We rent welding and handling robots to fabrication shops by the week. They come back knocked, dusty and with worn cables, so we want our own six-axis industrial robot arm, built for that life.

1. 300 arms a year, at a works cost of at most 9,000 euros each without the cabinet.
2. Payload 10 kg at the tool face, with load moments up to 20 N m about the forearm, 20 N m about the wrist bend and 11 N m about the tool axis. A 120 N wire feeder also rides on the elbow, on four M6 screws at 40 by 60 mm.
3. Reach 1,585 mm from the base's vertical axis to the wrist centre, and at least 300° of turn about that axis.
4. Top speeds from base to tool: 169, 169, 169, 301, 220 and 550°/s.
5. Repeatability within 0.1 mm.
6. At most 190 kg, so that site hoists can lift it. Our stands have four M16 anchors at 284 by 338 mm.
7. Tool face to ISO 9409-1-40-4-M6, with a 6 mm air line through its middle.
8. A torch cable up to 30 mm thick runs inside the forearm.
9. From the wrist centre back 250 mm, the arm must fit a slot 150 mm wide.
10. IP54, among weld spatter.
11. With the power off, the loaded arm holds its pose.
12. If one of the three main axes hits the end of its travel at full speed and load, it must stop mechanically, as ISO 10218-1 asks, and work again after a change of cheap parts.
13. Cable sets are changed on site, with motors and gearboxes left in place.
14. Our cabinets give six 220 V servo outputs, 24 V for brakes and 5 V for encoders, through two size 10B connectors. Gas and air come in 6 mm hoses.

The designer's answer:

### What loads the shoulder and elbow

The static case I take is the arm stretched level, with payload and feeder on. A 20 N m load moment puts the 98 N payload 204 mm beyond the wrist centre. From the estimated link masses I get 573 N m at the shoulder (J2) and 203 N m at the elbow (J3). The rental case is harsher: a full-speed run into the end of travel.

### Splitting 1,585 mm of reach

The shoulder stands 190 mm ahead of the base axis and the upper arm is 600 mm long. The wrist centre lies 775 mm along a forearm that runs 175 mm above the elbow axis, so it is √(775² + 175²) = 794.5 mm from the elbow. The sum is 1,585 mm.

Without the shoulder offset, the upper arm would need those 190 mm. That would carry about 497 N of elbow, forearm, feeder and payload further out and add 94 N m at J2. The total of 667 N m is more than the drive below is rated for.

The upper arm is carried on one side. A two-sided yoke would have to reach round the J2 motor, which lies across the shoulder, and would need a second aligned bearing. The reducer's own angular contact bearings must do the job alone. A J1 crash brings 35 kN × 0.18 m = 6.3 kN m, and their share has still to be checked against the catalogue.

### The same drive on J1 and J2

Repeatability of 0.1 mm at full reach is 13 arcseconds at J1. A planetary gearbox with 3 arcminutes of play would lose fourteen times that. I use cycloidal reducers on J1 to J3 and strain wave reducers on J4 to J6.

J1 and J2 each have a 2 kW motor and a 121:1 reducer: 6.4 N m × 121 × 0.8 = 620 N m, against 573 level and 586 tipped. A forearm tipped 20° down loads J3 more than a level one: with the 497 N about 150 mm above its axis, 203 × cos 20° + 497 × 0.15 × sin 20° = 216 N m. At 137:1 its 600 W motor would give only 1.9 × 137 × 0.8 = 208 N m. At 164:1 it gives 1.9 × 164 × 0.8 = 249 N m, of which the reducer is rated for 245. A 750 W motor would do as much, but is wider and about 1.5 kg heavier. The 29 N m to spare are thin, so weight beyond the elbow decides materials.

The J1 motor stands on the J1 axis and drives the reducer directly. A hollow reducer would let the cables up the middle, but needs its motor at the side and another gear stage. The cost aim rules that out, so the harness goes round the reducer.

### Keeping the forearm hollow

The torch cable and a 10 mm wrist harness share the J4 axis. An in-line motor would block it, so a 150 W motor lies beside the elbow barrel and drives a hollow 50:1 reducer through a 72:26 belt. Output is 0.48 × 138.5 × 0.5 = 33 N m, against 20.

A steel sleeve of 50 mm bore shields the cables and is also the forearm's shaft. It runs in a second bearing 169 mm behind the reducer's. If the pair took all of an estimated 180 N m in fast moves, each bearing would see 180 / 0.169 = 1.1 kN.

### Two motors across a narrow fork

Wrist motors at the elbow would need nested shafts through the bore that the torch cable wants. Instead, two 100 W motors, 94 mm long, lie across the bridge of a fork, with a belt in each beam. The torch cable leaves under the bridge. Over cap and screw heads the fork is 133 mm wide.

J5 has a 30:22 belt and a 100:1 reducer and gives 29 N m, against 20. The J5 pulley runs in two ball bearings of its own, which keep the belt's pull off the reducer's input. J6 adds a pair of mitre gears, which turn its drive onto the tool axis, and a hollow 50:1 reducer. It gives 13.9 N m, against 11, and a 10 mm bore takes the air line.

With every screw at its lowest preload, I estimate that friction holds 60 N m between the J5 reducer and the fork, against a 57 N m peak. That is too little for a joint that carries the payload and could work loose. Two 5 mm dowels in the reducer's output, 26 mm from the axis, take the peak instead: 57 / (2 × 0.026) = 1.1 kN each.

### Stops that fold

J2 hits hardest. It brings an estimated 350 J, and its drive may still be pushing, 115 mm out. Over 12.5 mm that adds 1,380 / 0.115 × 0.0125 = 150 J. Over 18 mm it adds 216 J, and the arm's longer fall 28 J, which makes 594 J.

Rubber buffers act as springs. To absorb 594 J over 18 mm, one would peak at 2 × 594 / 0.018 = 66 kN. After a short first peak, a thin aluminium cup folds at a nearly constant force: (25² − 20²) × π/4 = 177 mm², at about 200 MPa, gives 35 kN. Over 12.5 mm it would take 437 J, too little for the 500 J that arrive by then. So the cup is 30 mm tall, folds 18 mm and takes 630 J. It also stands the J2 drive's peak of 1,380 / 0.115 = 12 kN unharmed.

J1 and J2 have two such cups each and J3 two lighter ones, 27 mm tall. Folding so far costs J1 6° of travel, J2 9° and J3 10°. Each is held by one M5 screw and thrown away after a crash.

### Iron inboard, aluminium outboard

At 300 a year, sand casting suits the large housings. Die-casting tools would not pay back, and weldments would have to be built up from many pieces. The castings have 1.2° of draft, a flat parting, and machining stock on their joint faces.

Base, turret and upper arm are ductile iron, which is over twice as stiff as cast aluminium, and J2 should just have the torque to carry it. Elbow, forearm tube and fork are A356. In iron they would weigh 2.6 times as much. Tube and fork alone would then add about 35 N m at J3, which has 29 to spare.

Flat covers and gaskets are laser-cut, and flanges and shafts are turned. The hood over the upper arm's cables is moulded in ABS. Its tool is the item I would question first on cost.

### Cables that come out past the drives

The harness enters through the connector box, rolls as an upright loop round the pedestal in the base drum, and rises through the turret. It crosses J2 and J3 in free, sleeved loops. Entries, glands and clips split open, and the holes pass the finished plugs, so the gearboxes stay in. The wrist harness is separate and unplugs behind the elbow.

Lip seals and O-rings close the gear rooms of J1 to J3 and of the wrist. Gaskets lie under the covers of base, connector box, junction box and fork. The J4 belt cover seats metal to metal.

### Order of building

Both large reducers go into the turret, which is lowered on the base and screwed from below. Motors, upper arm and the finished elbow follow, then tube and fork. The wrist is built on the bench, with the J5 dowels in place, and slid into the fork. The trunnion then goes in from the side and rolls the mitre teeth into mesh. The wrist belts, the arm harness and the remaining covers come last. Each axis is zeroed with a blade across two 4 mm grooves.

### Check against the brief

- **Cost:** not costed. The same drive on J1 and J2, the solid J1 reducer, sand castings and laser-cut covers serve it. A priced parts list must show the 9,000 euros before release.
- **Payload, moments and feeder:** met by calculation on J3 to J6. J3 needs 216 of its 245 N m, which leaves 29 for the torch cable's weight and for errors in the estimated masses. J2 must be tested: the tipped forearm adds the same 13 N m to its 573. That makes 586 of its 620, with the torch cable still to come. If that proves too much, J2 needs a stronger motor. The feeder's four M6 screws fit, at 40 by 60 mm.
- **Reach and turn:** met, 1,585 mm and 328°, against 300°.
- **Speeds:** to be tested. J1 and J2 need 3,410 rpm and J3 4,620, of a 5,000 rpm limit, from motors rated at 3,000. J4, J5 and J6 need 6,950, 5,050 and 6,300 of a 7,000 rpm limit. These are for short moves only. If J4 falls short, it needs a larger motor pulley.
- **Repeatability:** to be tested. There are no encoders on the outputs, so the lost motion of gears and belts must first be added up.
- **Mass:** 165 of 190 kg by estimate, to be weighed. Three M12 threads take eyebolts, and the anchor pattern is met, 284 by 338 mm.
- **Tool face and air line:** met at the flange, with four M6 on a 40 mm circle and a 10 mm bore. The 6 mm hose from elbow to wrist has yet to be drawn.
- **Torch cable:** met for size, since 40 mm is left beside the harness, against 30. Its life in twist is to be tested.
- **Slot:** met, 133 of 150 mm.
- **IP54:** to be tested. The J1 motor's well is open above and drains through the base, and the J4 belt cover has no gasket. The cover needs a sealant, and the motors of J1 to J4, which stand uncovered, need an IP54 rating of their own. Spatter on the ABS hood is to be tried too.
- **Holding:** met by calculation. The J2 brake holds 8 × 121 = 968 N m, against 586, and the J3 brake 2.4 × 164 = 394 N m, against 216. J4 to J6 hold 69, 48 and 24 N m, against 20, 20 and 11, through their belts.
- **End stops:** to be tested. J1 brings an estimated 385 J, and its drive, still pushing 180 mm out, adds 1,380 / 0.18 × 0.018 = 138 J. That makes 523, and J2 brings 594, each to a cup good for 630. J3 brings an estimated 80 J, its fall adds 216 / 0.088 × 0.016 = 39 J, and its drive, held to 500 N m, 500 / 0.088 × 0.016 = 91 J. That makes 210, to a cup of 71 mm² that takes 71 × 200 × 0.016 = 227 J. The margins on J2 and J3 are narrow, so a crush test must come before any claim to ISO 10218-1, and taller cups if it fails.
- **Cable change:** met in layout, to be tried on the first arm.
- **Cabinet connections:** met. Six motors with brakes fill the 36 power pins, the encoders use 16 of 42 signal pins, and two unions take the 6 mm hoses.

Two more risks stay open. The drum makes the J1 loop bend to a radius of about 80 mm, so its cables lie loose in a wide braid, and their life in bending must be tested. The outside loops at J2 and J3 can snag, and need guides that aren't in the model yet.

design.py (build123d, millimetres) builds the pieces and their assembly, and ends with product, the parts list, where each made piece names the folder of its shop programs. Its other words: bodies: what moves as one, the first standing still; joins: how the copies of a body hold; joints: a tree, each at 0 in the pose drawn; couples: gears, screws, belts and cables; order: each copy with the way it comes from, and how far; show: about six seconds of the product at work; stands: false if it is held, hung or bolted down; mounted: what a wall, door or bench holds; carries: the load of its use; yearly: how many are made in a year; spec: the ratings, loads, sizes and flows of such a product; drives: what moves each axis; tools: tool points with their payload; harnesses: wires and cables with their ends, holds and runs, cut to length; tolerances: datums, sizes and fits that matter, by piece. Part 1 of 5:

FILE: design.py
"""Six-axis welding and handling arm: 10 kg payload, 1585 mm reach. The arm faces -x."""
import math
from dataclasses import dataclass, replace
from functools import cache

from build123d import *


# ---------------------------------------------------------------- Axes
SHOULDER_X, SHOULDER_Z = -190, 400
ARM_LENGTH = 600
ELBOW_OFFSET = 175
FOREARM_LENGTH = 775
WRIST_LENGTH = 90
J2_POSE, J3_POSE, J5_POSE = 25, 7, -75
J1_RANGE, J2_RANGE, J3_RANGE = (-164, 164), (-150, 85), (-80, 85)
J4_RANGE, J5_RANGE, J6_RANGE = (-190, 190), (-130, 105), (-210, 210)
DRAFT = 1.2
SLOPE = math.tan(math.radians(DRAFT))
LEAD_IN, EDGE_BREAK = 0.5, 0.5
ON_FLOOR = (Align.CENTER, Align.CENTER, Align.MIN)
HANGING = (Align.CENTER, Align.CENTER, Align.MAX)


# ---------------------------------------------------------------- Planes, outlines and patterns
def at_x(x, way=1, y=0, z=0):
    """A plane that faces +x or -x; its own x is the link's y."""
    return Plane((x, y, z), x_dir=(0, 1, 0), z_dir=(way, 0, 0))


def at_y(y, way=-1, x=0, z=0):
    """A plane that faces -y or +y; facing -y, its own x and y are the link's x and z."""
    return Plane((x, y, z), x_dir=(1, 0, 0), z_dir=(0, way, 0))


def at_z(z, way=1, x=0, y=0):
    return Plane((x, y, z), x_dir=(1, 0, 0), z_dir=(0, 0, way))


def polar(radius, angle):
    return radius * math.cos(math.radians(angle)), radius * math.sin(math.radians(angle))


def radial(angle):
    """A direction in a link's side view."""
    x, z = polar(1, angle)
    return Vector(x, 0, z)


def circle_of(diameter, count, first=0):
    return tuple(polar(diameter / 2, first + 360 * k / count) for k in range(count))


def corners_of(length, width, x=0, y=0):
    return tuple((x + i * length / 2, y + j * width / 2) for i, j in ((1, 1), (-1, 1), (-1, -1), (1, -1)))


def rounded_box(x0, x1, y0, y1, r):
    return ((x1 - r, y1 - r, r), (x0 + r, y1 - r, r), (x0 + r, y0 + r, r), (x1 - r, y0 + r, r))


def centred_box(size, r):
    return rounded_box(-size[0] / 2, size[0] / 2, -size[1] / 2, size[1] / 2, r)


def inset(circles, by):
    return tuple((x, y, r - by) for x, y, r in circles)


def filleted(*corners):
    """The circles that round a polygon's corners (x, y, radius), taken anticlockwise."""
    circles = []
    for before, (x, y, r), after in zip(corners[-1:] + corners, corners, corners[1:] + corners[:1]):
        a, b = ((Vector(p[:2]) - Vector(x, y)).normalized() for p in (before, after))
        centre = Vector(x, y) + (a + b) * (r / abs(a.cross(b).Z))
        circles.append((centre.X, centre.Y, math.copysign(r, b.cross(a).Z)))
    return tuple(circles)


def wrap(circles, inset=0):
    """The face inside a band laid anticlockwise round circles (x, y, r); r < 0 is a hollow. inset: one value, or one for each circle."""
    insets = inset if isinstance(inset, (tuple, list)) else [inset] * len(circles)
    rounds = [(Vector(x, y), r - i) for (x, y, r), i in zip(circles, insets)]
    normals = [math.degrees(math.atan2((b - a).Y, (b - a).X) - math.acos((r - s) / (b - a).length))
               for (a, r), (b, s) in zip(rounds, rounds[1:] + rounds[:1])]
    arcs = []
    for (centre, r), start, end in zip(rounds, normals[-1:] + normals, normals):
        turn = (end - start) % 360 if r > 0 else -((start - end) % 360)
        arcs.append(Edge.make_three_point_arc(*(centre + Vector(polar(r, start + turn * t)) for t in (0, 0.5, 1))))
    lines = [Edge.make_line(a @ 1, b @ 0) for a, b in zip(arcs, arcs[1:] + arcs[:1])]
    return Face(Wire([edge for pair in zip(arcs, lines) for edge in pair]))


def slab(plane, circles, ahead, behind=0, edge=0, draft=DRAFT):
    """A wrapped outline drawn out of its parting plane with draft, with rounded end edges."""
    with BuildPart() as body:
        for height, way in ((ahead, 1), (behind, -1)):
            if height and draft:
                loft([plane * wrap(circles), plane.offset(way * height) * wrap(circles, height * math.tan(math.radians(draft)))], ruled=True)
            elif height:
                extrude(plane * wrap(circles), height, dir=plane.z_dir * way)
            if height and edge:
                fillet(body.faces().sort_by(Axis(plane.origin, plane.z_dir * way))[-1].edges(), edge)
    return body.part


def turned(profile, plane=Plane.XY):
    """A profile of (radius, height) or (radius, height, corner radius) revolved about the plane's normal."""
    with BuildPart() as body:
        with BuildSketch(Plane(plane.origin, plane.x_dir, -plane.y_dir)) as section:
            with BuildLine():
                Polyline([point[:2] for point in profile], close=True)
            make_face()
            for point in profile:
                if len(point) == 3:
                    fillet(section.vertices().sort_by_distance(point[:2])[0], point[2])
        revolve(axis=Axis(plane.origin, plane.z_dir))
    return body.part


def rod(plane, diameter, start, end):
    return Solid.make_cylinder(diameter / 2, abs(end - start), plane.offset(min(start, end)))


def cut(*shapes):
    add(list(shapes), mode=Mode.SUBTRACT)


def blend(casting, lug, radius, where=lambda edge: True):
    """Adds a lug with a fillet round its root."""
    add(lug)
    fillet(casting.edges(Select.NEW).filter_by(where), radius)


def seen_from_far(circles):
    """The same outline on a plane that faces +y."""
    return tuple((x, -y, r) for x, y, r in reversed(circles))


def flipped(points):
    return tuple((x, -y) for x, y in points)


def ring(inner, outer, z0, z1, edge=0):
    """The profile of a ring, by its diameters, with its outer edges chamfered."""
    r = outer / 2
    rim = [(r - edge, z0), (r, z0 + edge), (r, z1 - edge), (r - edge, z1)] if edge else [(r, z0), (r, z1)]
    return [(inner / 2, z0), *rim, (inner / 2, z1)]


# ---------------------------------------------------------------- Machined features
PITCH = {2: 0.4, 3: 0.5, 4: 0.7, 5: 0.8, 6: 1, 8: 1.25, 10: 1.5, 12: 1.75, 14: 1, 20: 1.5, 32: 1.5}
TAP_DRILL = {2: 1.6, 3: 2.5, 4: 3.3, 5: 4.2, 6: 5, 8: 6.8, 10: 8.5, 12: 10.2, 14: 13, 20: 18.5, 32: 30.5}
CLEARANCE = {2: 2.4, 3: 3.4, 4: 4.5, 5: 5.5, 6: 6.6, 8: 9, 10: 11, 12: 13.5}
COUNTERBORE = {2: 4.2, 3: 6, 4: 7.5, 5: 9.5, 6: 11, 8: 14, 10: 18, 12: 20}
POINT = 0.18  # height of a 140 degree drill point, in diameters
PILOT_PLAY = 0.04
GLUE_PLAY = 0.08
PLUG_SEAT = 14
ZERO_GROOVE = 4
BEARING_PRESS, BEARING_SLIP = 0.01, 0.02


@dataclass(frozen=True)
class Screws:
    """A screwed joint. face is the tapped face and looks toward the heads; grip runs from there to under the heads."""
    face: Plane
    points: tuple
    size: int
    grip: float
    length: float
    kind: str = "ISO4762"

    def on(self, plane):
        return replace(self, face=Plane(plane.location * self.face.location))

    def places(self, height):
        return [self.face.location * Pos(x, y, height) for x, y in self.points]

    @property
    def thread(self):
        return math.ceil(2 * (self.length - self.grip + 1.5 * PITCH[self.size])) / 2


@dataclass(frozen=True)
class Tapped:
    """The tapped holes of a joint: blind, or through a wall of that thickness."""
    screws: Screws
    through: float = 0

    @property
    def depth(self):
        return self.through or self.screws.thread

    @property
    def drilled(self):
        return self.through or self.depth + math.ceil(4 * PITCH[self.screws.size]) / 2

    def solids(self):
        r, core = self.screws.size / 2, TAP_DRILL[self.screws.size] / 2
        floor = [(0, -self.depth)] if self.through else [(core, -self.depth), (core, -self.drilled), (0, -self.drilled - 2 * core * POINT)]
        hole = turned([(0, 0), (r, 0), (r, -self.depth), *floor])
        return [place * hole for place in self.screws.places(0)]


@dataclass(frozen=True)
class Cleared:
    """The clearance holes of a joint, counterbored this deep down to the heads' seat."""
    screws: Screws
    sunk: float = 0

    def solids(self):
        s = self.screws
        r, head = CLEARANCE[s.size] / 2, COUNTERBORE[s.size] / 2
        top = [(head, s.grip), (head, s.grip + self.sunk)] if self.sunk else []
        hole = turned([(0, 0), (r, 0), (r, s.grip), *top, (0, s.grip + self.sunk)])
        return [place * hole for place in s.places(0)]


@dataclass(frozen=True)
class Bore:
    """A flat-bottomed or through bore under its mouth. A fit has a lead-in; cored is the hole that is there before."""
    mouth: Plane
    d: float
    depth: float
    fit: bool = False
    through: bool = False
    cored: float = 0
    points: tuple = ((0, 0),)

    def solids(self):
        r = self.d / 2
        lead = [(r + LEAD_IN, 0), (r, -LEAD_IN)] if self.fit else [(r, 0)]
        hole = turned([(0, 0), *lead, (r, -self.depth), (0, -self.depth)])
        return [self.mouth.location * Pos(x, y) * hole for x, y in self.points]


@dataclass(frozen=True)
class Pocket:
    """An outline cleared from height down to the floor. A facing has no walls."""
    floor: Plane
    outline: tuple
    height: float
    facing: bool = False

    def solids(self):
        return [slab(self.floor, self.outline, self.height, draft=0)]


@dataclass(frozen=True)
class Countersunk:
    """Breaks the mouths of round holes that are this deep at least."""
    mouth: Plane
    d: float
    depth: float
    points: tuple = ((0, 0),)
    size: float = EDGE_BREAK

    def solids(self):
        cone = turned([(0, 0), (self.d / 2 + self.size, 0), (self.d / 2, -self.size), (0, -self.size)])
        return [self.mouth.location * Pos(x, y) * cone for x, y in self.points]


@dataclass(frozen=True)
class Broken:
    """Breaks an outside edge that a hand can meet. The rim lies on the top plane, with the metal on its right (1) or left (-1)."""
    top: Plane
    rim: Wire
    side: int = 1

    def solids(self):
        across = Plane(self.rim @ 0, x_dir=(self.rim % 0).rotate(Axis.Z, 90 * self.side), z_dir=(self.rim % 0) * self.side)
        wedge = Face(Wire.make_polygon([Vector(corner) * EDGE_BREAK for corner in ((-2, 1), (1, -2), (1, 1))]))
        return [self.top.location * Solid.sweep(across * wedge, self.rim, transition=Transition.RIGHT)]


@dataclass(frozen=True)
class Eased:
    """Breaks, from above, the edge of a wall that cuts across a barrel. The top plane touches the barrel at the wall; its x points away from the metal."""
    top: Plane
    radius: float
    reach: float

    def solids(self):
        return broken_arc(Plane(self.top.offset(-self.radius).origin, self.top.z_dir, self.top.x_dir), self.radius, self.reach).solids()


def broken_edge(top, *corners):
    return Broken(top, Wire.make_polygon(corners, close=False))


def broken_arc(top, radius, reach, middle=0):
    """A round rim, this many degrees each way from its middle."""
    return Broken(top, Wire(Edge.make_three_point_arc(*(polar(radius, middle + way * reach) for way in (1, 0, -1)))))


def broken_pad(top, half_width, half_length):
    """The rim of a pad that lies across the parting, and narrows from it with the draft."""
    return Broken(top, Wire.make_polygon([(way * (half_width - abs(y) * SLOPE), way * y) for way in (1, -1) for y in (half_length, 0, -half_length)]))


def broken_threads(screws, above=0):
    """The mouths of tapped holes, in a face that may stand this much above theirs."""
    return Countersunk(screws.face.offset(above), screws.size, screws.length, screws.points, EDGE_BREAK + above)


def with_broken_mouth(bore, size=EDGE_BREAK):
    return bore, Countersunk(bore.mouth, bore.d, bore.depth, bore.points, size)


def facing(floor, x0, x1, y0, y1, stock):
    return Pocket(floor, rounded_box(x0, x1, y0, y1, 1), stock, facing=True)


def zero_groove(floor, along, start, end, depth):
    """One of an axis's two grooves, which take one gauge blade when the axis stands at zero."""
    half = ZERO_GROOVE / 2
    return Pocket(Plane(floor.origin, x_dir=along, z_dir=floor.z_dir), rounded_box(start, end, -half, half, half - 0.1), depth)


def radial_slot(face, at, dowel):
    """Takes a clocking dowel, so that the spigot alone centres the link."""
    (x, y), r, depth = at, dowel[0] / 2 + 0.02, dowel[1] / 2 + 1
    return Pocket(face.offset(-depth), ((x + 0.75, y, r), (x - 0.75, y, r)), depth)


def grease_plugs(face, *points):
    return Screws(face, points, 8, 0, 8, "DIN908")


def machine(*features):
    cut(*(solid for feature in features for solid in feature.solids()))


# ---------------------------------------------------------------- Standard parts
HEADS = {  # diameter, height, key
    "ISO4762": {2: (3.8, 2, 1.5), 3: (5.5, 3, 2.5), 4: (7, 4, 3), 5: (8.5, 5, 4), 6: (10, 6, 5), 8: (13, 8, 6), 10: (16, 10, 8), 12: (18, 12, 10)},
    "ISO7380": {3: (5.7, 1.65, 2), 4: (7.6, 2.2, 2.5), 5: (9.5, 2.75, 3)},
    "DIN908": {8: (12, 3, 4), 12: (17, 3, 6)},
}
# The buffers of J1 and J2 are crush cups, changed after a crash. One bears the drives' peak (12 kN) unharmed, and folds at about 35 kN (45 at first)
# over 18 mm: 630 J. Stretched and loaded at full speed, rotor included and the drive still pushing, J1 brings 523 J, and J2 with its fall 594 J.
CUP_D, CUP_BORE, CUP_HEIGHT, CUP_FLOOR = 25, 20, 30, 2
J3_CUP_D, J3_CUP_BORE, J3_CUP_HEIGHT = 20, 17.6, 27  # the lighter crush cups of J3 fold at about 14 kN over 16 mm: 227 J, against 210
OVERRUN = 1.5  # degrees from the end of a range to its buffer
POST_HEIGHT, POST_FLATS, POST_STUD = 28, 10, 8
STANDOFF_D, STANDOFF_HEIGHT = 4.2, 8
CLIP_WIDTH, CLIP_BAND, CLIP_TAB, CLIP_REACH = 12, 2, 2, 8
LOOP_BUNDLE, ARM_BUNDLE, WRIST_BUNDLE, MOTOR_LEAD = 22, 17, 10, 7
ENTRY_SIZE, ENTRY_PORT, ENTRY_HOLES = (98, 58), (66, 36), corners_of(83, 32)  # split cable entry for a size 10B cut-out
ENTRY_SCREWS = Screws(Plane.XY, ENTRY_HOLES, 5, 17, 25)
HOSE_D, UNION_THREAD, UNION_LENGTH = 6, 14, 12
THIN_BEARING = (60, 75, 7)  # 6712
HOUSING_PRESS = 0.03  # P7, for a light alloy housing
THIN_BEARING_SEAT = THIN_BEARING[1] - HOUSING_PRESS
CROSS_BEARING = (17, 26, 5)  # 6803
REAR_BEARING = (55, 72, 9)  # 6811
PULLEY_BEARING = (25, 37, 7)  # 6805
PILOT_BEARING = (8, 16, 5)  # 688
SLEEVE_BEARING = (12, 18, 4)  # 6701
O_CORD, THIN_CORD = 2, 1.5
THIN_GROOVE = (2, 1.2)  # width, depth
DRAIN_RING = 9  # bore of the O-ring where a grease way crosses an output face
EARTH_WASHER, BOX_WASHER, FOOT_WASHER, LUG_THICK = (5.3, 10, 0.6), (6.4, 11, 0.7), (8.4, 15, 0.8), 0.8  # DIN 6798 A


@cache
def make_screw(kind, size, length):
    r, tip = size / 2, 0.12 * size
    with BuildPart() as screw:
        if kind == "ISO4026":
            height, key = 0, size / 2
            head = [(0, 0)]
        else:
            d, height, key = HEADS[kind][size]
            crown = [(d / 2, 0.15 * height), (0.45 * d, 0.4 * height), (0.27 * d, height)] if kind == "ISO7380" else [(d / 2, 0.9 * height), (0.45 * d, height)]
            head = [(d / 2, 0), *crown, (0, height)]
        add(turned([(0, -length), (r - tip, -length), (r, tip - length), (r, 0), *head]))
        with BuildSketch(at_z(height)):
            RegularPolygon(key / 2, 6, major_radius=False)
        extrude(amount=-0.55 * (height or size), mode=Mode.SUBTRACT)
    return screw.part


@cache
def make_dowel(d, length):
    with BuildPart() as dowel:
        add(turned(ring(0, d, 0, length, LEAD_IN)))
    return dowel.part


def make_washer(bore, outside, thickness):
    with BuildPart() as washer:
        add(turned(ring(bore, outside, 0, thickness)))
    return washer.part


def make_bearing_inner(bore, outside, width, balls=False):
    with BuildPart() as inner:
        add(turned(ring(bore, bore + 0.32 * (outside - bore), 0, width)))
        if balls:
            add(turned(ring(bore, bore + 0.7 * (outside - bore), 0.3 * width, 0.7 * width)))
    return inner.part


def make_bearing_outer(bore, outside, width, balls=False):
    with BuildPart() as outer:
        add(turned(ring(bore + 0.32 * (outside - bore) + 0.1, outside, 0, width, 0.3)))
        if balls:
            cut(rod(Plane.XY, bore + 0.7 * (outside - bore) + 0.1, 0.3 * width - 0.02, 0.7 * width + 0.02))
    return outer.part


def make_lip_seal(shaft, outside, width):
    r, big = shaft / 2, outside / 2
    with BuildPart() as seal:
        add(turned([(r + 0.6, 0), (big, 0), (big, width), (big - 1, width), (big - 1, 1.2), (r + 1.6, 1.2), (r + 1.2, width - 0.5), (r, width - 0.5), (r, width - 1.5)]))
    return seal.part


def make_o_ring(bore, cord=O_CORD):
    with BuildPart() as o_ring:
        Torus((bore + cord) / 2, cord / 2)
    return o_ring.part


def face_groove(face, bore):
    """The room of a thin O-ring under a joint face."""
    return turned(ring(bore - 0.5, bore - 0.5 + 2 * THIN_GROOVE[0], -THIN_GROOVE[1], 0), face)


def in_face_groove(face):
    return face.offset(THIN_CORD / 2 - THIN_GROOVE[1]).location


def pilot_groove(bore, z):
    """The room of a thin O-ring round a pilot."""
    return turned(ring(bore, 2 * bore, z - THIN_GROOVE[0] / 2, z + THIN_GROOVE[0] / 2))


def cup_screw(face):
    return Screws(face, ((0, 0),), 5, CUP_FLOOR, 10, "ISO7380")


def cup_profiles(d=CUP_D, bore=CUP_BORE, height=CUP_HEIGHT):
    hole = CLEARANCE[cup_screw(Plane.XY).size] / 2
    return [(d / 2, 0), (d / 2, height)], [(hole, 0), (hole, CUP_FLOOR), (bore / 2, CUP_FLOOR), (bore / 2, height)]


def make_stop_buffer():
    with BuildPart() as cup:
        add(turned_blank(*cup_profiles()))
    return cup.part


def make_j3_stop_buffer():
    with BuildPart() as cup:
        add(turned_blank(*cup_profiles(J3_CUP_D, J3_CUP_BORE, J3_CUP_HEIGHT)))
    return cup.part


@dataclass(frozen=True)
class Stop:
    """A buffer that is struck squarely at this radius and angle about a joint; it looks anticlockwise (1) or clockwise (-1)."""
    centre: tuple
    radius: float
    angle: float
    way: int
    height: float

    @property
    def ahead(self):
        return radial(self.angle + 90 * self.way)

    @property
    def foot(self):
        return Vector(self.centre) + radial(self.angle) * self.radius - self.ahead * self.height

    @property
    def seat(self):
        return Plane(self.foot, x_dir=radial(self.angle), z_dir=self.ahead + Vector(0, SLOPE, 0))

    def corner(self, outward, behind, r):
        """A corner of the lug under the buffer, in the parting plane."""
        at = self.foot + radial(self.angle) * outward + self.ahead * (self.foot.Y * SLOPE - behind)
        return at.X, at.Z, r


def post_stud(face):
    return Screws(face, ((0, 0),), 5, 0, POST_STUD)


def clip_screw(face):
    """A cable runs along the face's x, on the +y side of the screw."""
    return Screws(face, ((0, 0),), 5, CLIP_TAB, 10)


def make_cable_post():
    with BuildPart() as post:
        with BuildSketch():
            RegularPolygon(POST_FLATS / 2, 6, major_radius=False)
        extrude(amount=POST_HEIGHT)
        Cylinder(2.5, POST_STUD, align=HANGING)
        machine(Tapped(clip_screw(at_z(POST_HEIGHT))))
    return post.part


def make_roof_post():
    with BuildPart() as post:
        with BuildSketch():
            RegularPolygon(POST_FLATS / 2, 6, major_radius=False)
            Circle(2.5, mode=Mode.SUBTRACT)
        extrude(amount=POST_HEIGHT)
    return post.part


def make_post_nut():
    with BuildPart() as nut:
        with BuildSketch():
            RegularPolygon(4, 6, major_radius=False)
            Circle(2.5, mode=Mode.SUBTRACT)
        extrude(amount=2.5)
    return nut.part


def clip_centre(bundle):
    return Vector(0, CLIP_REACH + bundle / 2, CLIP_BAND + bundle / 2)


def make_clip(bundle):
    centre = clip_centre(bundle)
    with BuildPart() as clip:
        with BuildSketch(Plane.YZ):
            with Locations((-CLIP_WIDTH / 2, 0)):
                Rectangle(CLIP_WIDTH / 2 + centre.Y, CLIP_TAB, align=Align.MIN)
            with Locations((centre.Y, centre.Z)):
                Circle(bundle / 2 + CLIP_BAND)
                Circle(bundle / 2, mode=Mode.SUBTRACT)
        extrude(amount=CLIP_WIDTH / 2, both=True)
        machine(Cleared(clip_screw(Plane.XY)))
    return clip.part


def gland_thread(face, size):
    return Screws(face, ((0, 0),), size, 0, 7)


def make_gland(size, bundle):
    with BuildPart() as gland:
        Cylinder(size / 2, gland_thread(Plane.XY, size).length, align=HANGING)
        add(turned([(0, 0), (size / 2, 0), (size / 2, 20, 3), (0, 20)]))
        with BuildSketch(at_z(0), at_z(9)):
            RegularPolygon(size / 2 + 2, 6, major_radius=False)
        extrude(amount=5)
        Hole(bundle / 2 + 0.5)
    return gland.part


def make_cable_entry():
    with BuildPart() as entry:
        add(slab(Plane.XY, centred_box(ENTRY_SIZE, 10), ENTRY_SCREWS.grip, edge=1, draft=0))
        Hole(LOOP_BUNDLE / 2 + 0.5)
        machine(Cleared(ENTRY_SCREWS))
    return entry.part


def make_grommet(bore, hole, wall):
    with BuildPart() as grommet:
        lip = hole / 2 + 2.5
        add(turned([(bore / 2, 2, 1), (lip, 2, 1), (lip, 0), (hole / 2, 0), (hole / 2, -wall), (lip, -wall), (lip, -wall - 2, 1), (bore / 2, -wall - 2, 1)]))
    return grommet.part


def make_hose_union():
    with BuildPart() as union:
        Cylinder(UNION_THREAD / 2, 2 * UNION_LENGTH)
        with BuildSketch():
            RegularPolygon(UNION_THREAD / 2 + 1.5, 6, major_radius=False, rotation=30)
        extrude(amount=5)
        Hole(HOSE_D / 2)
    return union.part


def make_standoff():
    with BuildPart() as standoff:
        add(turned(ring(3, STANDOFF_D, 0, STANDOFF_HEIGHT)))
    return standoff.part


# ---------------------------------------------------------------- Servo motors: flange face on z = 0, shaft along +z, sockets toward +x
@dataclass(frozen=True)
class Motor:
    square: float
    corner: float
    flange: float
    stator_end: float
    brake_end: float
    length: float
    pilot: float
    circle: float
    screw: int
    shaft: float
    shaft_length: float
    rotor: float
    key: float = 0
    end_screw: int = 0

    @property
    def holes(self):
        return circle_of(self.circle, 4, 45)


MOTOR_2000 = Motor(100, 17, 10, 128, 178, 215, 95, 115, 8, 19, 45, 52, key=6, end_screw=6)
MOTOR_600 = Motor(62, 11, 8, 88, 120, 143, 50, 70, 5, 14, 30, 34, key=5, end_screw=5)
MOTOR_150 = Motor(44, 9.5, 6, 56, 78, 94, 30, 46, 4, 8, 22, 22)
MOTOR_100 = Motor(40, 7, 5, 52, 76, 94, 30, 46, 3, 8, 13, 20)
MOTOR_PILOT, SHAFT_FLAT, AIR_GAP = 2.5, 0.5, 0.5
KEY_START, KEY_END = 8, 8
POWER_SOCKET = at_x(72, z=-104)
ENCODER_SOCKET = at_x(44, z=-198)
J3_SOCKETS = tuple(at_x(MOTOR_600.square / 2, y=y, z=-103) for y in (8, -8))
J4_SOCKETS = (at_x(22, y=-5.5, z=-44), Plane((22, -5.5, -67), x_dir=(0, -1, 0), z_dir=(1, 0, 0)))
WRIST_SOCKETS = (at_x(20, z=-35), at_x(20, z=-59))
SOCKET_LENGTH = 5
# Power first, encoder second: neither plug goes over the other's socket, and their screws lie on opposite diagonals.
SMALL_SOCKETS = ((9, 9), (6, 12))
SMALL_PLUG, SMALL_PLUG_HEIGHT, SMALL_SPOUT = (14, 22), 12, at_y(15, 1, z=7)
PLUG_SCREWS = tuple(Screws(Plane.XY, ((x, -8), (-x, 8)), 2, 9, 12) for x in (4.5, -4.5))
POWER, ENCODER = 0, 1
POWER_PLUG, ENCODER_PLUG, WRIST_PLUG = (22, 22, 16), (24, 18, 16), (28, 65, 23)  # diameter, height, thread
SPOUT_D, WRIST_SOCKET_THREAD, WRIST_SOCKET_NECK = 11, 20, 16.5


def motor_section(m):
    with BuildSketch() as section:
        Rectangle(m.square, m.square)
        with Locations(*corners_of(m.square, m.square)):
            RectangleRounded(2 * m.corner, 2 * m.corner, m.screw * 0.9, mode=Mode.SUBTRACT)
    return section.sketch


def motor_shaft_hole(m):
    return Screws(at_z(m.shaft_length), ((0, 0),), m.end_screw, 0, 12)


def add_small_sockets(sockets, *kinds):
    add([slab(sockets[kind], centred_box(SMALL_SOCKETS[kind], 1), SOCKET_LENGTH, draft=0) for kind in kinds])
    machine(*(Tapped(PLUG_SCREWS[kind].on(sockets[kind])) for kind in kinds))


def make_motor_stator(m):
    """Frame, end shields with their bearings, and winding."""
    with BuildPart() as stator:
        extrude(motor_section(m), -m.stator_end)
        with BuildSketch():
            RectangleRounded(m.square, m.square, m.corner * 0.6)
        extrude(amount=-m.flange)
        with BuildSketch(at_z(-m.stator_end * 0.56)):
            Rectangle(m.square + 2, m.square + 2)
            Rectangle(m.square - 1, m.square - 1, mode=Mode.SUBTRACT)
        extrude(amount=m.stator_end * 0.36, mode=Mode.SUBTRACT)
        add(turned(ring(0, m.pilot - PILOT_PLAY, -1, MOTOR_PILOT, LEAD_IN)))
        if m is MOTOR_2000:
            add(slab(POWER_SOCKET, rounded_box(-19, 19, -24, 19, 4), 0, 24, 2, draft=0))
            add(rod(POWER_SOCKET, POWER_PLUG[2], 0, SOCKET_LENGTH))
        if m is MOTOR_150:
            add_small_sockets(J4_SOCKETS, POWER)
        cut(rod(Plane.XY, m.shaft + 0.06, -m.length, MOTOR_PILOT), rod(Plane.XY, m.rotor + 2 * AIR_GAP, 4 - m.stator_end, -m.flange))
        machine(Bore(Plane.XY, CLEARANCE[m.screw], m.flange, points=m.holes))
    return stator.part


def make_motor_brake(m):
    """Magnet body of the spring-applied brake, round the friction disc."""
    with BuildPart() as brake:
        extrude(at_z(-m.stator_end) * motor_section(m), m.stator_end - m.brake_end)
        if m is MOTOR_600:
            add_small_sockets(J3_SOCKETS, POWER, ENCODER)
        if m is MOTOR_150:
            add_small_sockets(J4_SOCKETS, ENCODER)
        cut(rod(Plane.XY, m.shaft + 1, -m.length, 0), rod(Plane.XY, 0.7 * m.square + 2, -m.stator_end - 5, 0))
    return brake.part


def make_motor_encoder(m):
    """Cap with the absolute encoder's reading head."""
    with BuildPart() as encoder:
        if m is MOTOR_2000:
            add(turned([(0, -m.brake_end), (41, -m.brake_end), (41, -m.brake_end - 8), (36, -m.brake_end - 10), (35, -m.length, 3), (0, -m.length)]))
            add([rod(ENCODER_SOCKET, ENCODER_PLUG[0] + 2, -14, 0), rod(ENCODER_SOCKET, ENCODER_PLUG[2], 0, SOCKET_LENGTH)])
            machine(Bore(at_z(-m.length, -1), 8, 14, points=circle_of(68, 4, 45)))
        else:
            with BuildSketch(at_z(-m.brake_end)):
                add(motor_section(m))
                Rectangle(m.square - 3, m.square - 3, mode=Mode.INTERSECT)
            extrude(amount=m.brake_end - m.length)
            chamfer(encoder.faces().sort_by(Axis.Z)[0].edges(), 1.5)
        cut(rod(Plane.XY, 0.5 * m.square, 5 - m.length, 0))
    return encoder.part


def make_motor_rotor(m):
    """Shaft with magnets, brake disc and code disc."""
    with BuildPart() as rotor:
        add(turned(ring(0, m.shaft, -m.brake_end - 6, m.shaft_length, LEAD_IN)))
        add(rod(Plane.XY, m.rotor, 4.1 - m.stator_end, -m.flange - 0.1))
        add(rod(Plane.XY, 0.7 * m.square, -m.stator_end - 4.5, -m.stator_end - 0.5))
        add(rod(Plane.XY, 0.5 * m.square - 2, -m.brake_end - 4, -m.brake_end - 3))
        if m.key:
            with BuildSketch(at_x(m.shaft / 2 - 3, z=(KEY_START + m.shaft_length - KEY_END) / 2)):  # DIN 6885 A
                SlotOverall(m.shaft_length - KEY_START - KEY_END, m.key - 0.02, rotation=90)
            extrude(amount=m.key / 2 + 2.5)
            machine(Tapped(motor_shaft_hole(m)))
        else:
            machine(facing(at_x(m.shaft / 2 - SHAFT_FLAT), -10, 10, MOTOR_PILOT + 2, m.shaft_length + 2, 2))
    return rotor.part


def spout(plug):
    """Where the cable leaves an angled plug."""
    return at_x(-plug[0] / 2 - 4, -1, z=plug[1] - SPOUT_D / 2 - 1)


def make_angled_plug(plug):
    d, height, thread = plug
    with BuildPart() as body:
        add(turned(ring(0, d, 0, height, 1)))
        add(rod(spout(plug), SPOUT_D, -8, 0))
        cut(rod(Plane.XY, thread, 0, SOCKET_LENGTH + 1))
    return body.part


def make_wrist_socket():
    with BuildPart() as socket:
        Cylinder(WRIST_SOCKET_THREAD / 2, gland_thread(Plane.XY, WRIST_SOCKET_THREAD).length, align=HANGING)
        Cylinder(WRIST_PLUG[2] / 2, WRIST_SOCKET_NECK + SOCKET_LENGTH, align=ON_FLOOR)
        with BuildSketch():
            RegularPolygon(12.5, 6, major_radius=False)
        extrude(amount=6)
    return socket.part


def make_small_plug(kind):
    """The flat, screwed-down plug of small servo motors; its cable leaves along the motor"""
    with BuildPart() as body:
        add(slab(Plane.XY, centred_box(SMALL_PLUG, 1.5), SMALL_PLUG_HEIGHT, draft=0))
        add(rod(SMALL_SPOUT, 9, -5, 0))
        cut(slab(Plane.XY, inset(centred_box(SMALL_SOCKETS[kind], 1), -0.1), SOCKET_LENGTH + 0.5, draft=0))
        machine(Cleared(PLUG_SCREWS[kind], SMALL_PLUG_HEIGHT))
    return body.part


# ---------------------------------------------------------------- Main drives J1 to J3: the case's seat on z = 0, output toward +z
# They are of the compact series, like RV-80N and RV-25N. Grease goes in at the adapter, through the reducer, and out by the drain in its output.
@dataclass(frozen=True)
class Drive:
    motor: Motor
    ratio: int
    case_d: float
    case_length: float
    pilot_d: float
    pilot_length: float
    output_d: float
    spigot_d: float
    adapter_d: float
    adapter_flange: float
    motor_face: float
    sleeve_d: float
    seal_d: float
    module: float
    teeth_from: float
    teeth_to: float
    plug_circle: float
    drain_angle: float
    case_screws: Screws
    output_screws: Screws
    motor_screw_length: float
    gear_screw_length: float

    @property
    def output_face(self):
        return self.output_screws.face.origin.Z

    @property
    def shaft_end(self):
        return self.motor_face + self.motor.shaft_length

    @property
    def gear_end(self):
        return self.teeth_to - SEALING_RING

    @property
    def motor_screws(self):
        return Screws(at_z(self.motor_face, -1), self.motor.holes, self.motor.screw, self.motor.flange, self.motor_screw_length)

    @property
    def gear_screw(self):
        return Screws(at_z(self.shaft_end), ((0, 0),), self.motor.end_screw, self.teeth_to - self.shaft_end, self.gear_screw_length)

    @property
    def plugs(self):
        return grease_plugs(at_z(self.motor_face, -1), *circle_of(self.plug_circle, 2, 90))

    @property
    def drain(self):
        return polar(math.hypot(*self.output_screws.points[0]), self.drain_angle)

    @property
    def dowel(self):
        """The output's clocking dowel, between two screws."""
        return polar(math.hypot(*self.output_screws.points[0]), 0)

    def drain_recess(self, face):
        return Bore(face, DRAIN_RING + 2 * O_CORD, 0.75 * O_CORD, points=flipped([self.drain]))

    def dowel_slot(self, face):
        return radial_slot(face, self.dowel, OUTPUT_DOWEL)

    @property
    def groove_d(self):
        return self.pilot_d - 3.2


LARGE_DRIVE = Drive(
    MOTOR_2000, 121, case_d=190, case_length=62, pilot_d=138, pilot_length=8, output_d=136, spigot_d=50,
    adapter_d=152, adapter_flange=6, motor_face=-30, sleeve_d=30, seal_d=47, module=1.5, teeth_from=34, teeth_to=50, plug_circle=128, drain_angle=270,
    case_screws=Screws(at_z(-6), circle_of(172, 12, 15), 8, 37, 50),
    output_screws=Screws(at_z(66), circle_of(98, 8, 22.5), 12, 20, 35), motor_screw_length=20, gear_screw_length=45)
SMALL_DRIVE = Drive(
    MOTOR_600, 164, case_d=133, case_length=36, pilot_d=96, pilot_length=9, output_d=92, spigot_d=32,
    adapter_d=106, adapter_flange=5, motor_face=-28, sleeve_d=22, seal_d=35, module=1, teeth_from=18, teeth_to=29, plug_circle=86, drain_angle=180,
    case_screws=Screws(at_z(-5), circle_of(119, 12, 15), 6, 24, 35),
    output_screws=Screws(at_z(40), circle_of(66, 6, 30), 10, 18, 30), motor_screw_length=16, gear_screw_length=35)
GEAR_TEETH, GEAR_SHIFT = 14, 0.3
SLEEVE_GAP, SEAL_WIDTH, SEAL_SUNK, SPIGOT_LENGTH, GREASE_GAP, RELIEF, SEALING_RING = 4, 7, 5, 4, 1.5, 4, 1
OUTPUT_DOWEL = (8, 20)
GREASE_WAY = TAP_DRILL[8]
GROOVE_Z, GROOVE_WIDTH = -4, 2.7


def involute_outline(module, teeth, shift, play=0):
    pressure = math.radians(20)
    pitch = module * teeth / 2
    base, tip, root = pitch * math.cos(pressure), pitch + module * (1 + shift) + play, pitch - module * (1.25 - shift) + play

    def half_angle(r):
        roll = math.acos(min(base / r, 1))
        return math.degrees((math.pi / 2 + 2 * shift * math.tan(pressure)) / teeth + math.tan(pressure) - pressure - math.tan(roll) + roll + play / pitch)

    radii = [root + (tip - root) * k / 4 for k in range(5)]
    with BuildSketch() as outline:
        with BuildLine():
            for k in range(teeth):
                middle, step = 360 * k / teeth, 360 / teeth
                rising = Spline([polar(r, middle - half_angle(r)) for r in radii])
                falling = Spline([polar(r, middle + half_angle(r)) for r in reversed(radii)])
                ThreePointArc(rising @ 1, polar(tip, middle), falling @ 0)
                ThreePointArc(falling @ 1, polar(root, middle + step / 2), polar(root, middle + step - half_angle(root)))
        make_face()
    return outline.sketch


def make_reducer_case(d):
    s, r, groove = d.case_screws, (d.pilot_d - PILOT_PLAY) / 2, (GROOVE_Z - GROOVE_WIDTH / 2, GROOVE_Z + GROOVE_WIDTH / 2)
    with BuildPart() as case:
        add(turned(ring(d.output_d + 0.1, d.case_d, 0, d.case_length, 1)))
        add(turned(ring(d.output_d - 16, 2 * r, -d.pilot_length, 2, LEAD_IN)))
        cut(turned(ring(d.groove_d, d.case_d, *groove)), rod(Plane.XY, d.output_d + 8.1, 7.95, d.case_length - 7.95))
        machine(Cleared(s, d.case_length))
    return case.part


def make_reducer_output(d):
    """Carrier with the cycloidal wheels, in the case's two angular contact bearings."""
    with BuildPart() as output:
        add(turned(ring(0, d.output_d, 3, d.output_face, LEAD_IN)))
        add(rod(Plane.XY, d.output_d + 8, 8, d.case_length - 8))
        add(turned(ring(0, d.spigot_d - PILOT_PLAY, d.output_face - 1, d.output_face + SPIGOT_LENGTH, LEAD_IN)))
        cut(rod(Plane.XY, d.sleeve_d + 10.1, 0, d.teeth_to + 0.05), rod(Plane.XY, d.sleeve_d, 0, d.teeth_to + 7))
        cut(rod(Plane.XY, d.sleeve_d + 18.1, d.teeth_from - 0.05, d.teeth_to - 3.95))
        machine(Tapped(d.output_screws), Bore(d.output_screws.face, OUTPUT_DOWEL[0], OUTPUT_DOWEL[1] / 2, points=(d.dowel,)),
                Bore(d.output_screws.face, GREASE_WAY, d.output_face, points=(d.drain,)))
    return output.part


def make_reducer_eccentric(d):
    with BuildPart() as eccentric:
        add([rod(Plane.XY, d.sleeve_d + 10, 3, d.teeth_to), rod(Plane.XY, d.sleeve_d + 18, d.teeth_from, d.teeth_to - 4)])
        cut(rod(Plane.XY, d.sleeve_d + 2, 0, d.teeth_from), rod(Plane.XY, d.module * (GEAR_TEETH - 1), 0, d.teeth_to))
        extrude(involute_outline(d.module, GEAR_TEETH, GEAR_SHIFT, 0.08), d.teeth_to, mode=Mode.SUBTRACT)
    return eccentric.part


def input_gear_profiles(d):
    """Outside and inside of the turned blank, each from the motor's end."""
    mouth, r, bore = d.motor_face + SLEEVE_GAP, d.sleeve_d / 2, d.motor.shaft / 2
    tip = d.module * (GEAR_TEETH / 2 + 1 + GEAR_SHIFT)
    neck, hole = math.floor(tip - 2.25 * d.module), CLEARANCE[d.motor.end_screw] / 2
    outside = [(r - 0.5, mouth), (r, mouth + 1), (r, d.shaft_end + 2), (r - 1, d.shaft_end + 3), (neck, d.shaft_end + 3),
               (neck, d.teeth_from), (tip, d.teeth_from), (tip, d.gear_end - LEAD_IN), (tip - LEAD_IN, d.gear_end)]
    inside = [(bore + LEAD_IN, mouth), (bore, mouth + LEAD_IN), (bore, d.shaft_end), (hole, d.shaft_end), (hole, d.gear_end)]
    return outside, inside


def keyway_reach(m):
    return m.shaft / 2 + m.key / 2 - 0.2  # DIN 6885


def turned_blank(outside, inside):
    return turned([*outside, *reversed(inside)])


def make_input_gear(d):
    m = d.motor
    with BuildPart() as gear:
        add(turned_blank(*input_gear_profiles(d)))
        with BuildSketch(at_z(d.teeth_from)):
            Circle(d.sleeve_d)
            add(involute_outline(d.module, GEAR_TEETH, GEAR_SHIFT), mode=Mode.SUBTRACT)
        extrude(amount=d.teeth_to, mode=Mode.SUBTRACT)
        cut(rod(Plane.XY, 2 * keyway_reach(m) + 1, d.shaft_end - RELIEF, d.shaft_end))
        with BuildSketch(at_z(d.motor_face)):
            Rectangle(keyway_reach(m), m.key, align=(Align.MIN, Align.CENTER))
        extrude(amount=m.shaft_length - RELIEF, mode=Mode.SUBTRACT)
    return gear.part


def make_sealing_ring(d):
    """Under the gear's screw, so that no grease passes the lip seal by the keyway."""
    with BuildPart() as washer:
        add(turned(ring(d.motor.end_screw + 0.2, d.motor.end_screw + 4, d.gear_end, d.teeth_to)))
    return washer.part


def adapter_profiles(d):
    """Outside and inside of a motor adapter, each from the motor's face."""
    z, r, rim, c = d.motor_face, (d.adapter_d - PILOT_PLAY) / 2, d.case_d / 2, LEAD_IN
    pilot, seal, recess, floor = d.motor.pilot / 2, d.seal_d / 2, d.pilot_d / 2, -d.pilot_length - GREASE_GAP
    step, seat = z + MOTOR_PILOT + 0.5, z + SEAL_SUNK + SEAL_WIDTH
    outside = [(r - 1, z), (r, z + 1), (r, -d.adapter_flange), (rim - c, -d.adapter_flange), (rim, c - d.adapter_flange), (rim, -c), (rim - c, 0)]
    inside = [(pilot + c, z), (pilot, z + c), (pilot, step), (seal + c, step), (seal, step + 1), (seal, seat), (seal - 3, seat),
              (seal - 3, floor), (recess, floor), (recess, -1.5), (recess + 0.6, 0)]
    return outside, inside


def adapter_cuts(d):
    return (Tapped(d.motor_screws), Tapped(d.plugs, -d.motor_face - d.pilot_length - GREASE_GAP),
            Bore(Plane.XY, CLEARANCE[d.case_screws.size], d.adapter_flange, through=True, points=d.case_screws.points))


def make_motor_adapter(d):
    with BuildPart() as adapter:
        add(turned_blank(*adapter_profiles(d)))
        machine(*adapter_cuts(d))
    return adapter.part

# ---------------------------------------------------------------- Toothed belts (HTD 3M)
@dataclass(frozen=True)
class Pulley:
    teeth: int
    belt_width: float

    @property
    def pitch_radius(self):
        return BELT_PITCH * self.teeth / 2 / math.pi

    @property
    def radius(self):
        return round(self.pitch_radius - PITCH_LINE, 2)

    @property
    def groove_centre(self):
        return self.radius - GROOVE[1] + GROOVE[0] / 2

    def gaps(self):
        """For each gap, anticlockwise: the centres of the tip radius before it, of its round root, and of the tip radius after it."""
        a, b, c = self.groove_centre, self.radius - TIP_RADIUS, GROOVE[0] / 2 + TIP_RADIUS
        aside = math.degrees(math.acos((a * a + b * b - c * c) / (2 * a * b)))
        return [[Vector(polar(r, 360 * k / self.teeth + turn)) for r, turn in ((b, -aside), (a, 0), (b, aside))] for k in range(self.teeth)]


BELT_PITCH, PITCH_LINE, BELT_BACK = 3, 0.38, 1.2
GROOVE, TIP_RADIUS = (2, 1.2), 0.3  # width, depth; with the tip radius, the H3M gap of ISO 13050
J4_DRIVER, J4_DRIVEN = Pulley(26, 9), Pulley(72, 9)
WRIST_DRIVER, J5_DRIVEN, J6_DRIVEN = Pulley(22, 6), Pulley(30, 6), Pulley(30, 6)
SET_SCREW = (4, 5)


def grooves(pulley, z0, z1):
    """Each round root flares out into the radius of the tooth's tip."""
    centres, root = pulley.gaps(), GROOVE[0] / 2
    with BuildPart() as gaps:
        with BuildSketch(at_z(z0)):
            Circle(pulley.radius + 1)
            with BuildLine():
                for (before, middle, after), (following, _, _) in zip(centres, centres[1:] + centres[:1]):
                    rims = [tip.normalized() * pulley.radius for tip in (before, after, following)]
                    flanks = [middle + (tip - middle).normalized() * root for tip in (before, after)]
                    RadiusArc(rims[0], flanks[0], -TIP_RADIUS)
                    RadiusArc(*flanks, root)
                    RadiusArc(flanks[1], rims[1], -TIP_RADIUS)
                    RadiusArc(*rims[1:], -pulley.radius)
            make_face(mode=Mode.SUBTRACT)
        extrude(amount=z1 - z0)
    return gaps.part


def make_stock_pulley(pulley, bore, flanged=True):
    """About the middle of its belt."""
    half = pulley.belt_width / 2 + 0.5
    with BuildPart() as body:
        Cylinder(pulley.radius, 2 * half)
        cut(grooves(pulley, -half, half))
        if flanged:
            with Locations((0, 0, half + 0.25), (0, 0, -half - 0.25)):
                Cylinder(pulley.radius + 2, 0.5)
        Hole(bore / 2)
        cut(rod(at_x(0), SET_SCREW[0], 0, pulley.radius + 1))
    return body.part


def make_belt(driven, driver, centre):
    wheels = ((0, 0, driven.radius), (*centre, driver.radius))
    with BuildPart() as belt:
        with BuildSketch():
            add(wrap(wheels, -BELT_BACK))
            add(wrap(wheels, -0.03), mode=Mode.SUBTRACT)
        extrude(amount=driver.belt_width / 2, both=True)
    return belt.part


# ---------------------------------------------------------------- Base
STOCK, COVER_THICK = 3, 2
COVER_GASKET = 1
J1_SEAT = at_z(215, -1)
J2_SEAT = Plane((SHOULDER_X, 0, SHOULDER_Z), x_dir=(0, 0, -1), z_dir=(0, 1, 0))
FOOT_X, FOOT_Y, FOOT_CORNER, FOOT_TOP, FOOT_RELIEF = 176, 203, 46, 16, 2
FOOT = filleted((FOOT_X, FOOT_Y, FOOT_CORNER), (80, FOOT_Y, 60), (0, 168, 110), (-80, FOOT_Y, 60), (-FOOT_X, FOOT_Y, FOOT_CORNER),
                (-FOOT_X, 95, 100), (-169, 0, 400), (-FOOT_X, -95, 100),
                (-FOOT_X, -FOOT_Y, FOOT_CORNER), (-80, -FOOT_Y, 60), (0, -168, 110), (80, -FOOT_Y, 60), (FOOT_X, -FOOT_Y, FOOT_CORNER))
FOOT_PADS = corners_of(2 * FOOT_X, 2 * FOOT_Y)
FOOT_PAD = 105
ANCHORS = corners_of(284, 338)
DOWEL_BOSSES, DOWEL_BOSS_HEIGHT = corners_of(214, 356), 6
ANCHOR_HOLES = Bore(at_z(0, -1), 18, FOOT_TOP + 1, through=True, points=ANCHORS)  # for M16 anchors
ANCHOR_SEATS = Bore(at_z(FOOT_TOP), 34, 2, points=ANCHORS)
DOWEL_HOLES = Bore(at_z(0, -1), 10, FOOT_TOP + DOWEL_BOSS_HEIGHT + 1, fit=True, through=True, points=DOWEL_BOSSES)
DRAINS = corners_of(240, 130) + circle_of(270, 2)
DRUM_R, DRUM_TOP = 168, 210
PEDESTAL_R, PEDESTAL_TOP = 70, J1_SEAT.origin.Z - LARGE_DRIVE.output_face
# Drum and pedestal are cored straight, so their walls grow from 9 to 13 mm toward the foot, and freeze toward it
DRUM_INNER_R, PEDESTAL_INNER_R = 155, 62
NECK_X, NECK_TOP, NECK_CHAMFER, BOX_HALF = 185, 154, 25, 75
NECK_HALF = BOX_HALF + 3
NECK_FACE, NECK_WINDOW = at_x(NECK_X - COVER_GASKET), rounded_box(-33, 33, 32, 138, 12)  # round the box's cable entry
STOP_RADIUS, STOP_BLOCK_HALF, STOP_WEB_HALF, STOP_BLOCK_TOP, STOP_BLOCK_BACK, STOP_Z = 180, 20, 9, 205, 197, 191
J1_BUFFERS = [cup_screw(at_y(way * STOP_WEB_HALF, way, STOP_RADIUS, STOP_Z)) for way in (1, -1)]
FOLD_ROOM = CUP_D / 2 + 3
BUFFER_NOTCH = rounded_box(STOP_RADIUS - FOLD_ROOM, STOP_BLOCK_BACK + 12, STOP_Z - FOLD_ROOM - 1, STOP_BLOCK_TOP + 15, 10.5)
LIP_R, LIP_TOP, LIP_GAP = 160, 216, 2  # stands up inside the turret's skirt, as a labyrinth, and is cut in one set-up with the pedestal
DRUM_CAST_TOP = LIP_TOP + 4
HATCH_FACE, HATCH_SIZE, HATCH_WINDOW = at_y(DRUM_R, 1, 0, 98), (96, 140), (74, 122)  # to the harness loop and the J1 drain
HATCH_PAD_HALF, HATCH_PAD_Y, HATCH_SILL, HATCH_PAD_TOP = 53, DRUM_R + 2 * STOCK, 26, 172
HATCH_PAD = rounded_box(-HATCH_PAD_HALF, HATCH_PAD_HALF, 140, HATCH_PAD_Y, 4)
HATCH_SCREWS = Screws(HATCH_FACE, corners_of(85, 110), 4, COVER_GASKET + COVER_THICK, 10, "ISO7380")
J1_DRAIN = grease_plugs(at_y(PEDESTAL_R, 1, 0, PEDESTAL_TOP - 10), (0, 0))
J1_OUTPUT_SCREWS = LARGE_DRIVE.output_screws.on(J1_SEAT)
BOX_BACK = 10
BOX_SCREWS = Screws(NECK_FACE, corners_of(90, 56, y=90), 6, COVER_GASKET + BOX_BACK + BOX_WASHER[2], 20)  # their serrated washers earth the base
LOOP_POST = post_stud(at_y(PEDESTAL_R + 2, 1, 0, 51))  # faces the hatch
LOOP_CLIP = clip_screw(LOOP_POST.face.offset(POST_HEIGHT))
PEDESTAL_HOLES = (Tapped(J1_DRAIN), Bore(J1_DRAIN.face, GREASE_WAY, PEDESTAL_R + LARGE_DRIVE.drain[1] - 0.5), Tapped(LOOP_POST, 10))
LINER_THICK, LINER_BORE, LINER_R, LINER_ARC, LINER_HEIGHT = 2, 164, 152, (105, 354), 192  # the harness loop rolls on it
LINER_SCREWS = Screws(at_z(FOOT_TOP), circle_of(182, 3), 5, LINER_THICK, 10, "ISO7380")
FOOT_EARTH = Screws(at_z(FOOT_TOP - 1), ((156, 110),), 8, FOOT_WASHER[2], 12)  # for the site's earth strap
BASE_DRAINS = Bore(at_z(FOOT_RELIEF, -1), 6.6, FOOT_TOP - FOOT_RELIEF, through=True, points=DRAINS)
RUN_OUT = 6  # an edge break ends this far from a wall


def leaning(size, z, foot=FOOT_RELIEF):
    """The point at this height on a drafted side of the base."""
    return size - (z - foot) * SLOPE, z


def other_side(points):
    return tuple((-x, y) for x, y in reversed(points))


NECK_EAVES = FOOT_RELIEF + (NECK_TOP - NECK_CHAMFER + BOX_HALF - NECK_HALF - FOOT_RELIEF) / (1 - SLOPE)
NECK_RIM = ((STOP_BLOCK_HALF + 2 + RUN_OUT, NECK_TOP), (BOX_HALF - NECK_CHAMFER, NECK_TOP), leaning(NECK_HALF, NECK_EAVES), (NECK_HALF, FOOT_RELIEF - 1))
HATCH_RIM = (leaning(HATCH_PAD_HALF, HATCH_SILL + RUN_OUT), leaning(HATCH_PAD_HALF, HATCH_PAD_TOP))
STOP_WEB_RIM = ((STOP_RADIUS - FOLD_ROOM + RUN_OUT, STOP_BLOCK_TOP), *(leaning(STOP_BLOCK_BACK, z, NECK_TOP + STOCK) for z in (STOP_BLOCK_TOP, STOP_Z - FOLD_ROOM + RUN_OUT)))
BASE_BREAKS = (
    Countersunk(ANCHOR_SEATS.mouth.offset(-ANCHOR_SEATS.depth), ANCHOR_HOLES.d, FOOT_TOP - ANCHOR_SEATS.depth, ANCHORS),
    Countersunk(at_z(FOOT_TOP + DOWEL_BOSS_HEIGHT), DOWEL_HOLES.d, FOOT_TOP, DOWEL_BOSSES),
    broken_edge(NECK_FACE, *NECK_RIM), broken_edge(NECK_FACE, *other_side(NECK_RIM)),
    broken_edge(at_y(DRUM_R, 1), *flipped(HATCH_RIM + other_side(HATCH_RIM))),
    broken_edge(at_y(leaning(HATCH_PAD_Y, HATCH_SILL)[0], 1, 0, HATCH_SILL), (HATCH_PAD_HALF, 0), (-HATCH_PAD_HALF, 0)),
    broken_edge(at_y(-STOP_WEB_HALF), *STOP_WEB_RIM), broken_edge(at_y(STOP_WEB_HALF, 1), *flipped(STOP_WEB_RIM[::-1])),
)
BASE_CUTS = (
    *(facing(at_z(0, -1), *sorted((x, x - math.copysign(FOOT_PAD + 2, x))), *sorted((y, y - math.copysign(FOOT_PAD + 2, y))), STOCK) for x, y in FOOT_PADS),
    ANCHOR_HOLES, *with_broken_mouth(ANCHOR_SEATS),
    Bore(at_z(FOOT_TOP), 22, 1, points=FOOT_EARTH.points), Tapped(replace(FOOT_EARTH, face=at_z(0, -1), points=flipped(FOOT_EARTH.points)), FOOT_TOP),
    DOWEL_HOLES,
    Tapped(replace(LINER_SCREWS, face=at_z(FOOT_RELIEF, -1)), FOOT_TOP - FOOT_RELIEF),
    Bore(at_z(DRUM_CAST_TOP), 2 * DRUM_R, DRUM_CAST_TOP - LIP_TOP, cored=2 * LINER_R),
    Pocket(at_z(STOP_BLOCK_TOP), rounded_box(STOP_RADIUS - FOLD_ROOM, STOP_BLOCK_BACK + 12, -34, 34, 10.5), STOCK),
    Bore(at_z(PEDESTAL_TOP + STOCK), 2 * PEDESTAL_R + 6, STOCK, cored=42),
    Bore(at_z(PEDESTAL_TOP), LARGE_DRIVE.spigot_d, SPIGOT_LENGTH + 2, fit=True, cored=42),
    LARGE_DRIVE.dowel_slot(at_z(PEDESTAL_TOP)), LARGE_DRIVE.drain_recess(at_z(PEDESTAL_TOP)),
    Cleared(J1_OUTPUT_SCREWS, 2),
    Pocket(NECK_FACE, rounded_box(-BOX_HALF - 8, BOX_HALF + 8, -12, NECK_TOP + STOCK, 11), STOP_BLOCK_BACK - NECK_FACE.origin.X),
    Tapped(BOX_SCREWS),
    *(Pocket(at_y(way * STOP_WEB_HALF, way), notch, STOP_BLOCK_HALF + 2 - STOP_WEB_HALF) for way, notch in ((1, seen_from_far(BUFFER_NOTCH)), (-1, BUFFER_NOTCH))),
    Tapped(J1_BUFFERS[0], 2 * STOP_WEB_HALF),
    Pocket(HATCH_FACE, rounded_box(-60, 60, -84, HATCH_FACE.origin.Z - HATCH_SILL, 10.5), 2 * STOCK),
    Pocket(HATCH_FACE.offset(-19), centred_box(HATCH_WINDOW, 12), 19), Tapped(HATCH_SCREWS),
    Bore(at_z(PEDESTAL_TOP), GREASE_WAY, 14, points=flipped([LARGE_DRIVE.drain])), Bore(J1_DRAIN.face.offset(2), PLUG_SEAT + 2, 2),
    Bore(LOOP_POST.face.offset(STOCK), PLUG_SEAT + 2, STOCK),
    zero_groove(at_y(162, 1), (0, 0, 1), DRUM_TOP - 18, DRUM_TOP + 3, STOCK),
    *BASE_BREAKS,
)


@cache
def base_skin():
    lean = (DRUM_TOP - FOOT_TOP) * SLOPE
    with BuildPart() as skin:
        add(slab(at_z(FOOT_RELIEF), FOOT, 0, FOOT_RELIEF + STOCK))
        with BuildSketch(at_z(FOOT_RELIEF)):
            with Locations(*FOOT_PADS):
                RectangleRounded(2 * FOOT_PAD, 2 * FOOT_PAD, 30)
        extrude(amount=-FOOT_TOP, mode=Mode.INTERSECT)
        add(slab(at_z(FOOT_RELIEF), FOOT, FOOT_TOP - FOOT_RELIEF, edge=4))
        blend(skin, turned([(0, 4), (DRUM_R, 4), (DRUM_R, FOOT_TOP), (DRUM_R - lean, DRUM_CAST_TOP, 1.5), (0, DRUM_CAST_TOP)]), 3)
        add(slab(at_z(FOOT_RELIEF), HATCH_PAD, HATCH_PAD_TOP - FOOT_RELIEF))
        for x, y in DOWEL_BOSSES:
            add(turned([(0, -1), (12.5, -1), (12, DOWEL_BOSS_HEIGHT, 1.5), (0, DOWEL_BOSS_HEIGHT)], at_z(FOOT_TOP, 1, x, y)))
        with BuildPart():
            add(slab(at_z(FOOT_RELIEF), rounded_box(120, NECK_X + 2 * STOCK, -NECK_HALF, NECK_HALF, 6), NECK_TOP - FOOT_RELIEF))
            for way in (1, -1):
                split(bisect_by=Plane((0, way * BOX_HALF, NECK_TOP - NECK_CHAMFER), z_dir=(0, -way, -1)))
        add(slab(at_z(NECK_TOP - 4), rounded_box(150, STOP_RADIUS + 7.5, -STOP_BLOCK_HALF - 2, STOP_BLOCK_HALF + 2, 4), 8))
        add(slab(at_z(NECK_TOP + STOCK), rounded_box(150, STOP_BLOCK_BACK, -STOP_BLOCK_HALF - 1.5, STOP_BLOCK_HALF + 1.5, 4), STOP_BLOCK_TOP - NECK_TOP, edge=2))
    return skin.part


@cache
def base_rooms():
    """The ring in which the harness rolls, with its window, and the hollow of the pedestal"""
    top, roof = PEDESTAL_TOP + STOCK, PEDESTAL_TOP - J1_OUTPUT_SCREWS.grip - 2
    with BuildPart() as rooms:
        add(turned([(0, FOOT_RELIEF), (PEDESTAL_INNER_R, FOOT_RELIEF), (PEDESTAL_INNER_R, roof, 2), (21, roof, 3), (21, top), (PEDESTAL_R + 1, top),
                    (PEDESTAL_R + 5, FOOT_TOP, 6), (DRUM_INNER_R, FOOT_TOP, 3), (DRUM_INNER_R, DRUM_CAST_TOP), (0, DRUM_CAST_TOP)]))
        add(slab(at_x(NECK_X - 17), rounded_box(10 - BOX_HALF, BOX_HALF - 10, FOOT_TOP + 8, NECK_TOP - 12, 24), 0, 34, 4, draft=0))
        add(slab(at_x(140), NECK_WINDOW, NECK_X + 2 * STOCK - 140, draft=0))
    return rooms.part


def make_base():
    with BuildPart() as base:
        add(base_skin())
        cut(base_rooms())
        cut(turned(ring(2 * LIP_R, 2 * DRUM_R, DRUM_TOP, DRUM_CAST_TOP)))
        machine(BASE_DRAINS, *BASE_CUTS, *PEDESTAL_HOLES)
    return base.part


def make_floor_liner():
    with BuildPart() as liner:
        add(flat_cover(2 * LINER_R, LINER_THICK, (LINER_BORE, [(0, 0)]), (BASE_DRAINS.d, DRAINS), holes_for(LINER_SCREWS)))
    return liner.part


def make_wall_liner():
    with BuildPart() as liner:
        with BuildSketch(Plane.XZ):
            with Locations((LINER_R, 0)):
                Rectangle(LINER_THICK, LINER_HEIGHT, align=(Align.MAX, Align.MIN))
        revolve(axis=Axis.Z, revolution_arc=LINER_ARC[1] - LINER_ARC[0])
    return liner.part


# ---------------------------------------------------------------- Connector box
BOX_TILT, BOX_WALL, PLATE_THICK = 16, 6, 4
BOX_FACE = Plane((289, 0, 89), x_dir=(0, 1, 0), z_dir=(math.cos(math.radians(BOX_TILT)), 0, math.sin(math.radians(BOX_TILT))))
PLATE_FACE = BOX_FACE.offset(COVER_GASKET + PLATE_THICK)
BOX_ENTRY = Plane((NECK_X, 0, 85), x_dir=(0, 0, 1), z_dir=(-1, 0, 0))  # shuts the box off from the drum
BOX_WINDOW = inset(centred_box(ENTRY_PORT, 4), -1)
BOX_SECTIONS = ((at_x(NECK_X - STOCK), 19, 153, 25), (BOX_FACE.offset(-64), -54, 81, 27), (BOX_FACE.offset(STOCK), -55, 55, 2))  # plane, bottom, top, chamfer
PLATE_OUTLINE, PLATE_WINDOW = centred_box((2 * BOX_HALF - 2, 108), 4), rounded_box(-65, 65, -45, 45, 16)
BOX_JOINT = filleted((74, 20, 3), (74, 128, 3), (50, 152, 3), (-50, 152, 3), (-74, 128, 3), (-74, 20, 3))
PLATE_SCREWS = Screws(BOX_FACE, corners_of(134, 80), 4, COVER_GASKET + PLATE_THICK, 12, "ISO7380")
